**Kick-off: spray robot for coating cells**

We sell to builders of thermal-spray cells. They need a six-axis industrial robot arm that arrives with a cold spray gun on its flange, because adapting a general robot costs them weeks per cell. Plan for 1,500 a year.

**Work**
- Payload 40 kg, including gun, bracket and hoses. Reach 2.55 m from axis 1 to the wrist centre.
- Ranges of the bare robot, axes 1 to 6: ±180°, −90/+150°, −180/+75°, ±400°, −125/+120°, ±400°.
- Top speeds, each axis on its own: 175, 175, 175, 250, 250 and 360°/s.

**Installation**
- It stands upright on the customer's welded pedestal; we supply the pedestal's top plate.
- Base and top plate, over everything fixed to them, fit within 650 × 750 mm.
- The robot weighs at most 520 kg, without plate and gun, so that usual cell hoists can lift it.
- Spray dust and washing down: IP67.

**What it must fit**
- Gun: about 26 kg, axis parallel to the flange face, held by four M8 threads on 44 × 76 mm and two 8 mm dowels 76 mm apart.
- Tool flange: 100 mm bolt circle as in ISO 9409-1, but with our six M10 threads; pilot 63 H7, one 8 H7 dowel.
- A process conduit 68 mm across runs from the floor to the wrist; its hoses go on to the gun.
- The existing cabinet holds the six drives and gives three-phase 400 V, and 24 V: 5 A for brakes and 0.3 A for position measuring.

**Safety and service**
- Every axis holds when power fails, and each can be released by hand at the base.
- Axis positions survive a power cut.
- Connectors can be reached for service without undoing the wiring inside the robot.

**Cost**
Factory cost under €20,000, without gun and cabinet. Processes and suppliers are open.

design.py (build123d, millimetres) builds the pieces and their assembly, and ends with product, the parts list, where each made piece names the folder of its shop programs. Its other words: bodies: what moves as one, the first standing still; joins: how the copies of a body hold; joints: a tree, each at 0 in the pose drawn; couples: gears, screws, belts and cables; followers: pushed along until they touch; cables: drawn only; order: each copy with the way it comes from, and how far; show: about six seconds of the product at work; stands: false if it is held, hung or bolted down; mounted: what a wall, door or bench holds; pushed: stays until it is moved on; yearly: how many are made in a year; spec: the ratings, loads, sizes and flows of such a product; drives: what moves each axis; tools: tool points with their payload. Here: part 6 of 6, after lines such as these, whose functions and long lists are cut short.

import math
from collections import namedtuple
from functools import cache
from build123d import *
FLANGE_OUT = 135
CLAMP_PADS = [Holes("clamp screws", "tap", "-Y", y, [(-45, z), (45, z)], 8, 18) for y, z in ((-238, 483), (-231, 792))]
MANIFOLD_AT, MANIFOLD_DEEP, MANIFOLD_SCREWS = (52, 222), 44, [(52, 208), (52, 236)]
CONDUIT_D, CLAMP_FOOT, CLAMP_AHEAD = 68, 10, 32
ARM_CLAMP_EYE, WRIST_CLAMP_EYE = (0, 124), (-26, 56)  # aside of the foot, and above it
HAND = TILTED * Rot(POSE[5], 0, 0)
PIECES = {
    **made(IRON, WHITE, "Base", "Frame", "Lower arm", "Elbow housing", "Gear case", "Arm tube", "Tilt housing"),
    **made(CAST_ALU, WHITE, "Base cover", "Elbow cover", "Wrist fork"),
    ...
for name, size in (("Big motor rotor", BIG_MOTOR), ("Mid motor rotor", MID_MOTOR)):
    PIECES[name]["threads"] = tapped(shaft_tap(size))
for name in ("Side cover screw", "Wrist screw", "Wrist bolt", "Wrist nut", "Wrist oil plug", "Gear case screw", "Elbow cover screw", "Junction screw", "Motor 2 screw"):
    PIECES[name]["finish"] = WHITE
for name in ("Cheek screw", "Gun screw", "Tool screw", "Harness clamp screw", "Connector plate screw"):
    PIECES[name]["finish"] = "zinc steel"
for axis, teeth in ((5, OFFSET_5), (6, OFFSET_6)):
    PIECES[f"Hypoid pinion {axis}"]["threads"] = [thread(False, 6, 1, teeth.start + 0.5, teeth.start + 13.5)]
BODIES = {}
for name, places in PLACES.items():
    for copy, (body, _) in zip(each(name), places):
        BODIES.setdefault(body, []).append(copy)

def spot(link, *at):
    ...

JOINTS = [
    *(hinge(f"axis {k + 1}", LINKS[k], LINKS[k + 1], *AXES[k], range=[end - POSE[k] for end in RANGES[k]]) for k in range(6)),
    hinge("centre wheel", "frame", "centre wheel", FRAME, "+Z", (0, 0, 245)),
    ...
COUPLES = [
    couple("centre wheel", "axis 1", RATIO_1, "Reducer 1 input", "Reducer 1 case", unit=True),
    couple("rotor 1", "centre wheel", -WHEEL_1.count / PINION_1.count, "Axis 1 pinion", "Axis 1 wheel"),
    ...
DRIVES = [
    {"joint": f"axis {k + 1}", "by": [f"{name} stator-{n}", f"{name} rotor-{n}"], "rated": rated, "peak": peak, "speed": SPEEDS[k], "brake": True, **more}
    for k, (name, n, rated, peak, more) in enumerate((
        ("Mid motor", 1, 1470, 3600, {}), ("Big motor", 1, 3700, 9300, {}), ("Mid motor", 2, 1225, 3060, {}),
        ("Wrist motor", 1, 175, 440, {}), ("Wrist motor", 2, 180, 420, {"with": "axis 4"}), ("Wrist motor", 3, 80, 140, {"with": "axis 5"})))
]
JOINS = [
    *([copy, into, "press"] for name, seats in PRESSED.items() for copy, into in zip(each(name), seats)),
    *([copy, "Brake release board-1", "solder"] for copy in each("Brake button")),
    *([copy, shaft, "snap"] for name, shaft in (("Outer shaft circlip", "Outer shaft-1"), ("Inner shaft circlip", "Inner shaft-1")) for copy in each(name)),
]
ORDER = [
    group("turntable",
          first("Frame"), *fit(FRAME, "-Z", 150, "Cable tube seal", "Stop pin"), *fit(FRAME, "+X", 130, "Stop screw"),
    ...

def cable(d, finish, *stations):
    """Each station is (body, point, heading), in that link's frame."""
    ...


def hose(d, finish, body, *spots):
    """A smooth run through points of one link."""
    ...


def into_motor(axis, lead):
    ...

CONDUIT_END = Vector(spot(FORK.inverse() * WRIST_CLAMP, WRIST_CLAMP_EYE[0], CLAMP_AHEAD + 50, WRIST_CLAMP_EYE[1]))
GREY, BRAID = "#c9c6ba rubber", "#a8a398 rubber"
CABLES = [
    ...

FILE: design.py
    *(cable(d, "black rubber", ("elbow", (76, y, -11), (0, 0, 1)), ("elbow", (76, y, 50), (0, 0, 1)), ("elbow", (30, y, z), (-1, 0, 0)), ("elbow", (-85, y, z), (-1, 0, 0)), ("elbow", bight, way), into_motor(axis, lead))
      for axis, lead, d, y, z, bight, way in (
          (6, 0, 8, 74, 100, (-130, 45, 113), (0, -1, 0.4)), (6, 1, 5, 81, 126, (-120, 61, 126), (0, -1, 0)), (5, 0, 8, 88, 170, (-138, 45, 212), (0, -1, 1)), (5, 1, 5, 95, 185, (-132, 62, 220), (0, -1, 1)),
          (4, 0, 8, 102, 160, (-138, 109, 205), (0, 0.2, 1)), (4, 1, 5, 109, 175, (-134, 125, 213), (0, 0.4, 1)))),
    *(cable(d, "black rubber", ("elbow", (75, 119, z), (0, 1, 0)), ("elbow", (71, y, 30), (0, 0, 1)), ("elbow", (0, y, high), (-1, 0, 0)), ("elbow", (back, y, 35), (0, 0, -1)), into_motor(3, lead))
      for lead, d, z, y, high, back in ((1, 11, -38, 168, 84, -120), (0, 5, -24, 150, 78, -106))),
    # process conduit: the hoses for gas, cooling water and powder lie in it undrawn, and run on to the manifold as one
    cable(CONDUIT_D, "#b59a12 rubber", ("base", (-400, -235, -5), (1, -0.5, 0)), ("base", (-190, -335, -5), (1, -0.4, 0)),
          ("frame", (400, -350, -2), (0.9, 0, 0.45)), ("frame", (478, -350, 180), (-0.1, 0, 1)), ("frame", (365, -355, 420), (-0.55, 0, 0.85)),
          *(("lower arm", (0, pads.level - ARM_CLAMP_EYE[1], pads.spots[0][1] + CLAMP_AHEAD), (0, 0, 1)) for pads in CLAMP_PADS), ("lower arm", (-30, -380, 1050), (0, 0, 1)), ("lower arm", (95, -305, 1200), (0.85, 0.5, 0)),
          ("elbow", (255, -215, 100), (0.8, 0.15, -0.5)), ("elbow", (433, -200, -27), (0.85, 0, -0.52)), ("elbow", (700, -200, -124), (1, 0, 0)), ("elbow", (887, -200, -48), (0.72, 0, 0.7)),
          ("tube", CONDUIT_END - Vector(80, 0, 0), (1, 0, -0.12)), ("tube", CONDUIT_END, (1, 0, 0))),
    cable(28, "#55565a rubber", ("base", (-425, -285, -25), (1, -0.5, 0)), ("base", (-215, -385, -25), (1, -0.4, 0)),
          ("frame", (420, -405, -22), (0.9, 0, 0.35)), ("frame", (470, -405, 130), (-0.3, 0, 1)), ("frame", (225, -410, 430), (-0.65, 0, 0.75)),  # heater current
          ("lower arm", (-45, -420, 420), (0, 0, 1)), ("lower arm", (-45, -425, 850), (0, 0, 1)), ("lower arm", (0, -440, 1110), (0.7, 0.3, 0.6)),
          ("elbow", (333, -290, -75), (0.65, 0.15, -0.75)), ("elbow", (530, -262, -277), (1, 0, 0)), ("elbow", (743, -258, -160), (0.7, 0, 0.7)), ("elbow", (900, -254, -25), (0.7, 0.1, 0.7)),
          ("tube", CONDUIT_END + Vector(-70, 52, 30), (1, 0, -0.2)), ("flange", (190, -118, 70), (0.7, 0.1, 0.7)), ("flange", (250, -60, 240), (0.2, 1, 0.2)), ("flange", (272, MANIFOLD_AT[0] - 19, 226), (0, 1, 0))),
    cable(16, BRAID, ("tube", CONDUIT_END, (1, 0, 0)), ("flange", (150, -40, 190), (0.2, 0.4, 1)), ("flange", (105, 5, 244), (-1, 0.5, 0)), ("flange", (100, 35, 190), (0.7, 0.3, -0.7)),
          ("flange", (180, 50, 152), (1, 0, 0)), ("flange", (250, 42, 204), (1, 0, 0.3))),
    hose(28, "black rubber", "flange", (558, 0, 400), (623, 20, 378), (677, 80, 304), (650, 130, 253), (546, 140, 235), (379, 128, 245), (315, 108, 242), (268, 71, 234)),
    hose(19, BRAID, "flange", (540, 0, -185), (537, 12, -100), (495, 70, -28), (385, 110, 70), (300, 116, 158), (264, 71, 210)),
    hose(16, BRAID, "flange", (377, 50, -153), (343, 78, -92), (284, 115, 16), (236, 132, 134), (220, 112, 212), (250, 62, 236)),
    hose(15, BRAID, "flange", (392, 0, 580), (365, 10, 616), (324, 25, 579), (321, 38, 474), (330, 58, 350), (284, 58, 300), (276, 54, 248)),
    hose(10, "stainless steel", "flange", (515, 30, 340), (526, 30, 290), (524, 18, 150), (521, 8, 62), (510, 2, 38), (488, 0, 34)),
    hose(10, "stainless steel", "flange", (368, 48, 340), (360, 50, 290), (357, 46, 160), (352, 20, 77), (362, 4, 42), (384, 0, 34)),
    hose(4, "stainless steel", "flange", (498, 0, -2), (591, 0, 25), (647, 0, 116), (651, 0, 215), (619, -14, 319), (575, -22, 428), (540, -10, 420)),
    hose(7, BRAID, "flange", (402, 0, 436), (420, -16, 468), (462, -16, 470), (500, -6, 436), (524, 0, 420)),
    hose(7, BRAID, "flange", (468, 0, 424), (476, 4, 456), (505, 10, 462), (530, 12, 420)),
]

product = {
    "name": "Six-axis industrial robot, 40 kg, 2.55 m, with cold spray gun",
    "yearly": 1500,
    "pieces": PIECES,
    "bodies": BODIES,
    "joins": JOINS,
    "joints": JOINTS,
    "couples": COUPLES,
    "followers": [{"joint": "stop pin", "between": ["Stop pin-1", "Base-1"], "pushed": True}],
    "drives": DRIVES,
    "tools": [{"on": "Tool flange-1", "at": spot(HAND, FLANGE_OUT, 0, 0), "payload_kg": 40}],
    "cables": CABLES,
    "order": ORDER,
    "show": [
        {"move": {"axis 1": -25, "axis 2": 22, "axis 3": -18, "axis 4": 18, "axis 5": 6, "axis 6": -15}, "seconds": 1.2},
        {"move": {"axis 1": 30}, "seconds": 1.4, "steady": True},
        {"move": {"axis 1": 10, "axis 2": 35, "axis 3": -65, "axis 4": -72, "axis 5": -95, "axis 6": 75}, "seconds": 1.8},
        {"move": {f"axis {k + 1}": 0 for k in range(6)}, "seconds": 1.6},
    ],
    "stands": False,
    "mounted": ["Pedestal plate-1"],  # it is welded on a pedestal, which is left out
    "spec": {"grams": 465000 + 55000 + 30000,  # robot; pedestal plate; gun and bracket, an estimate
             "volts": 400, "ip": 67,
             "hot": {"Gun heater-1": 60}},  # the skin of the insulated vessel; the gas inside is far hotter
}
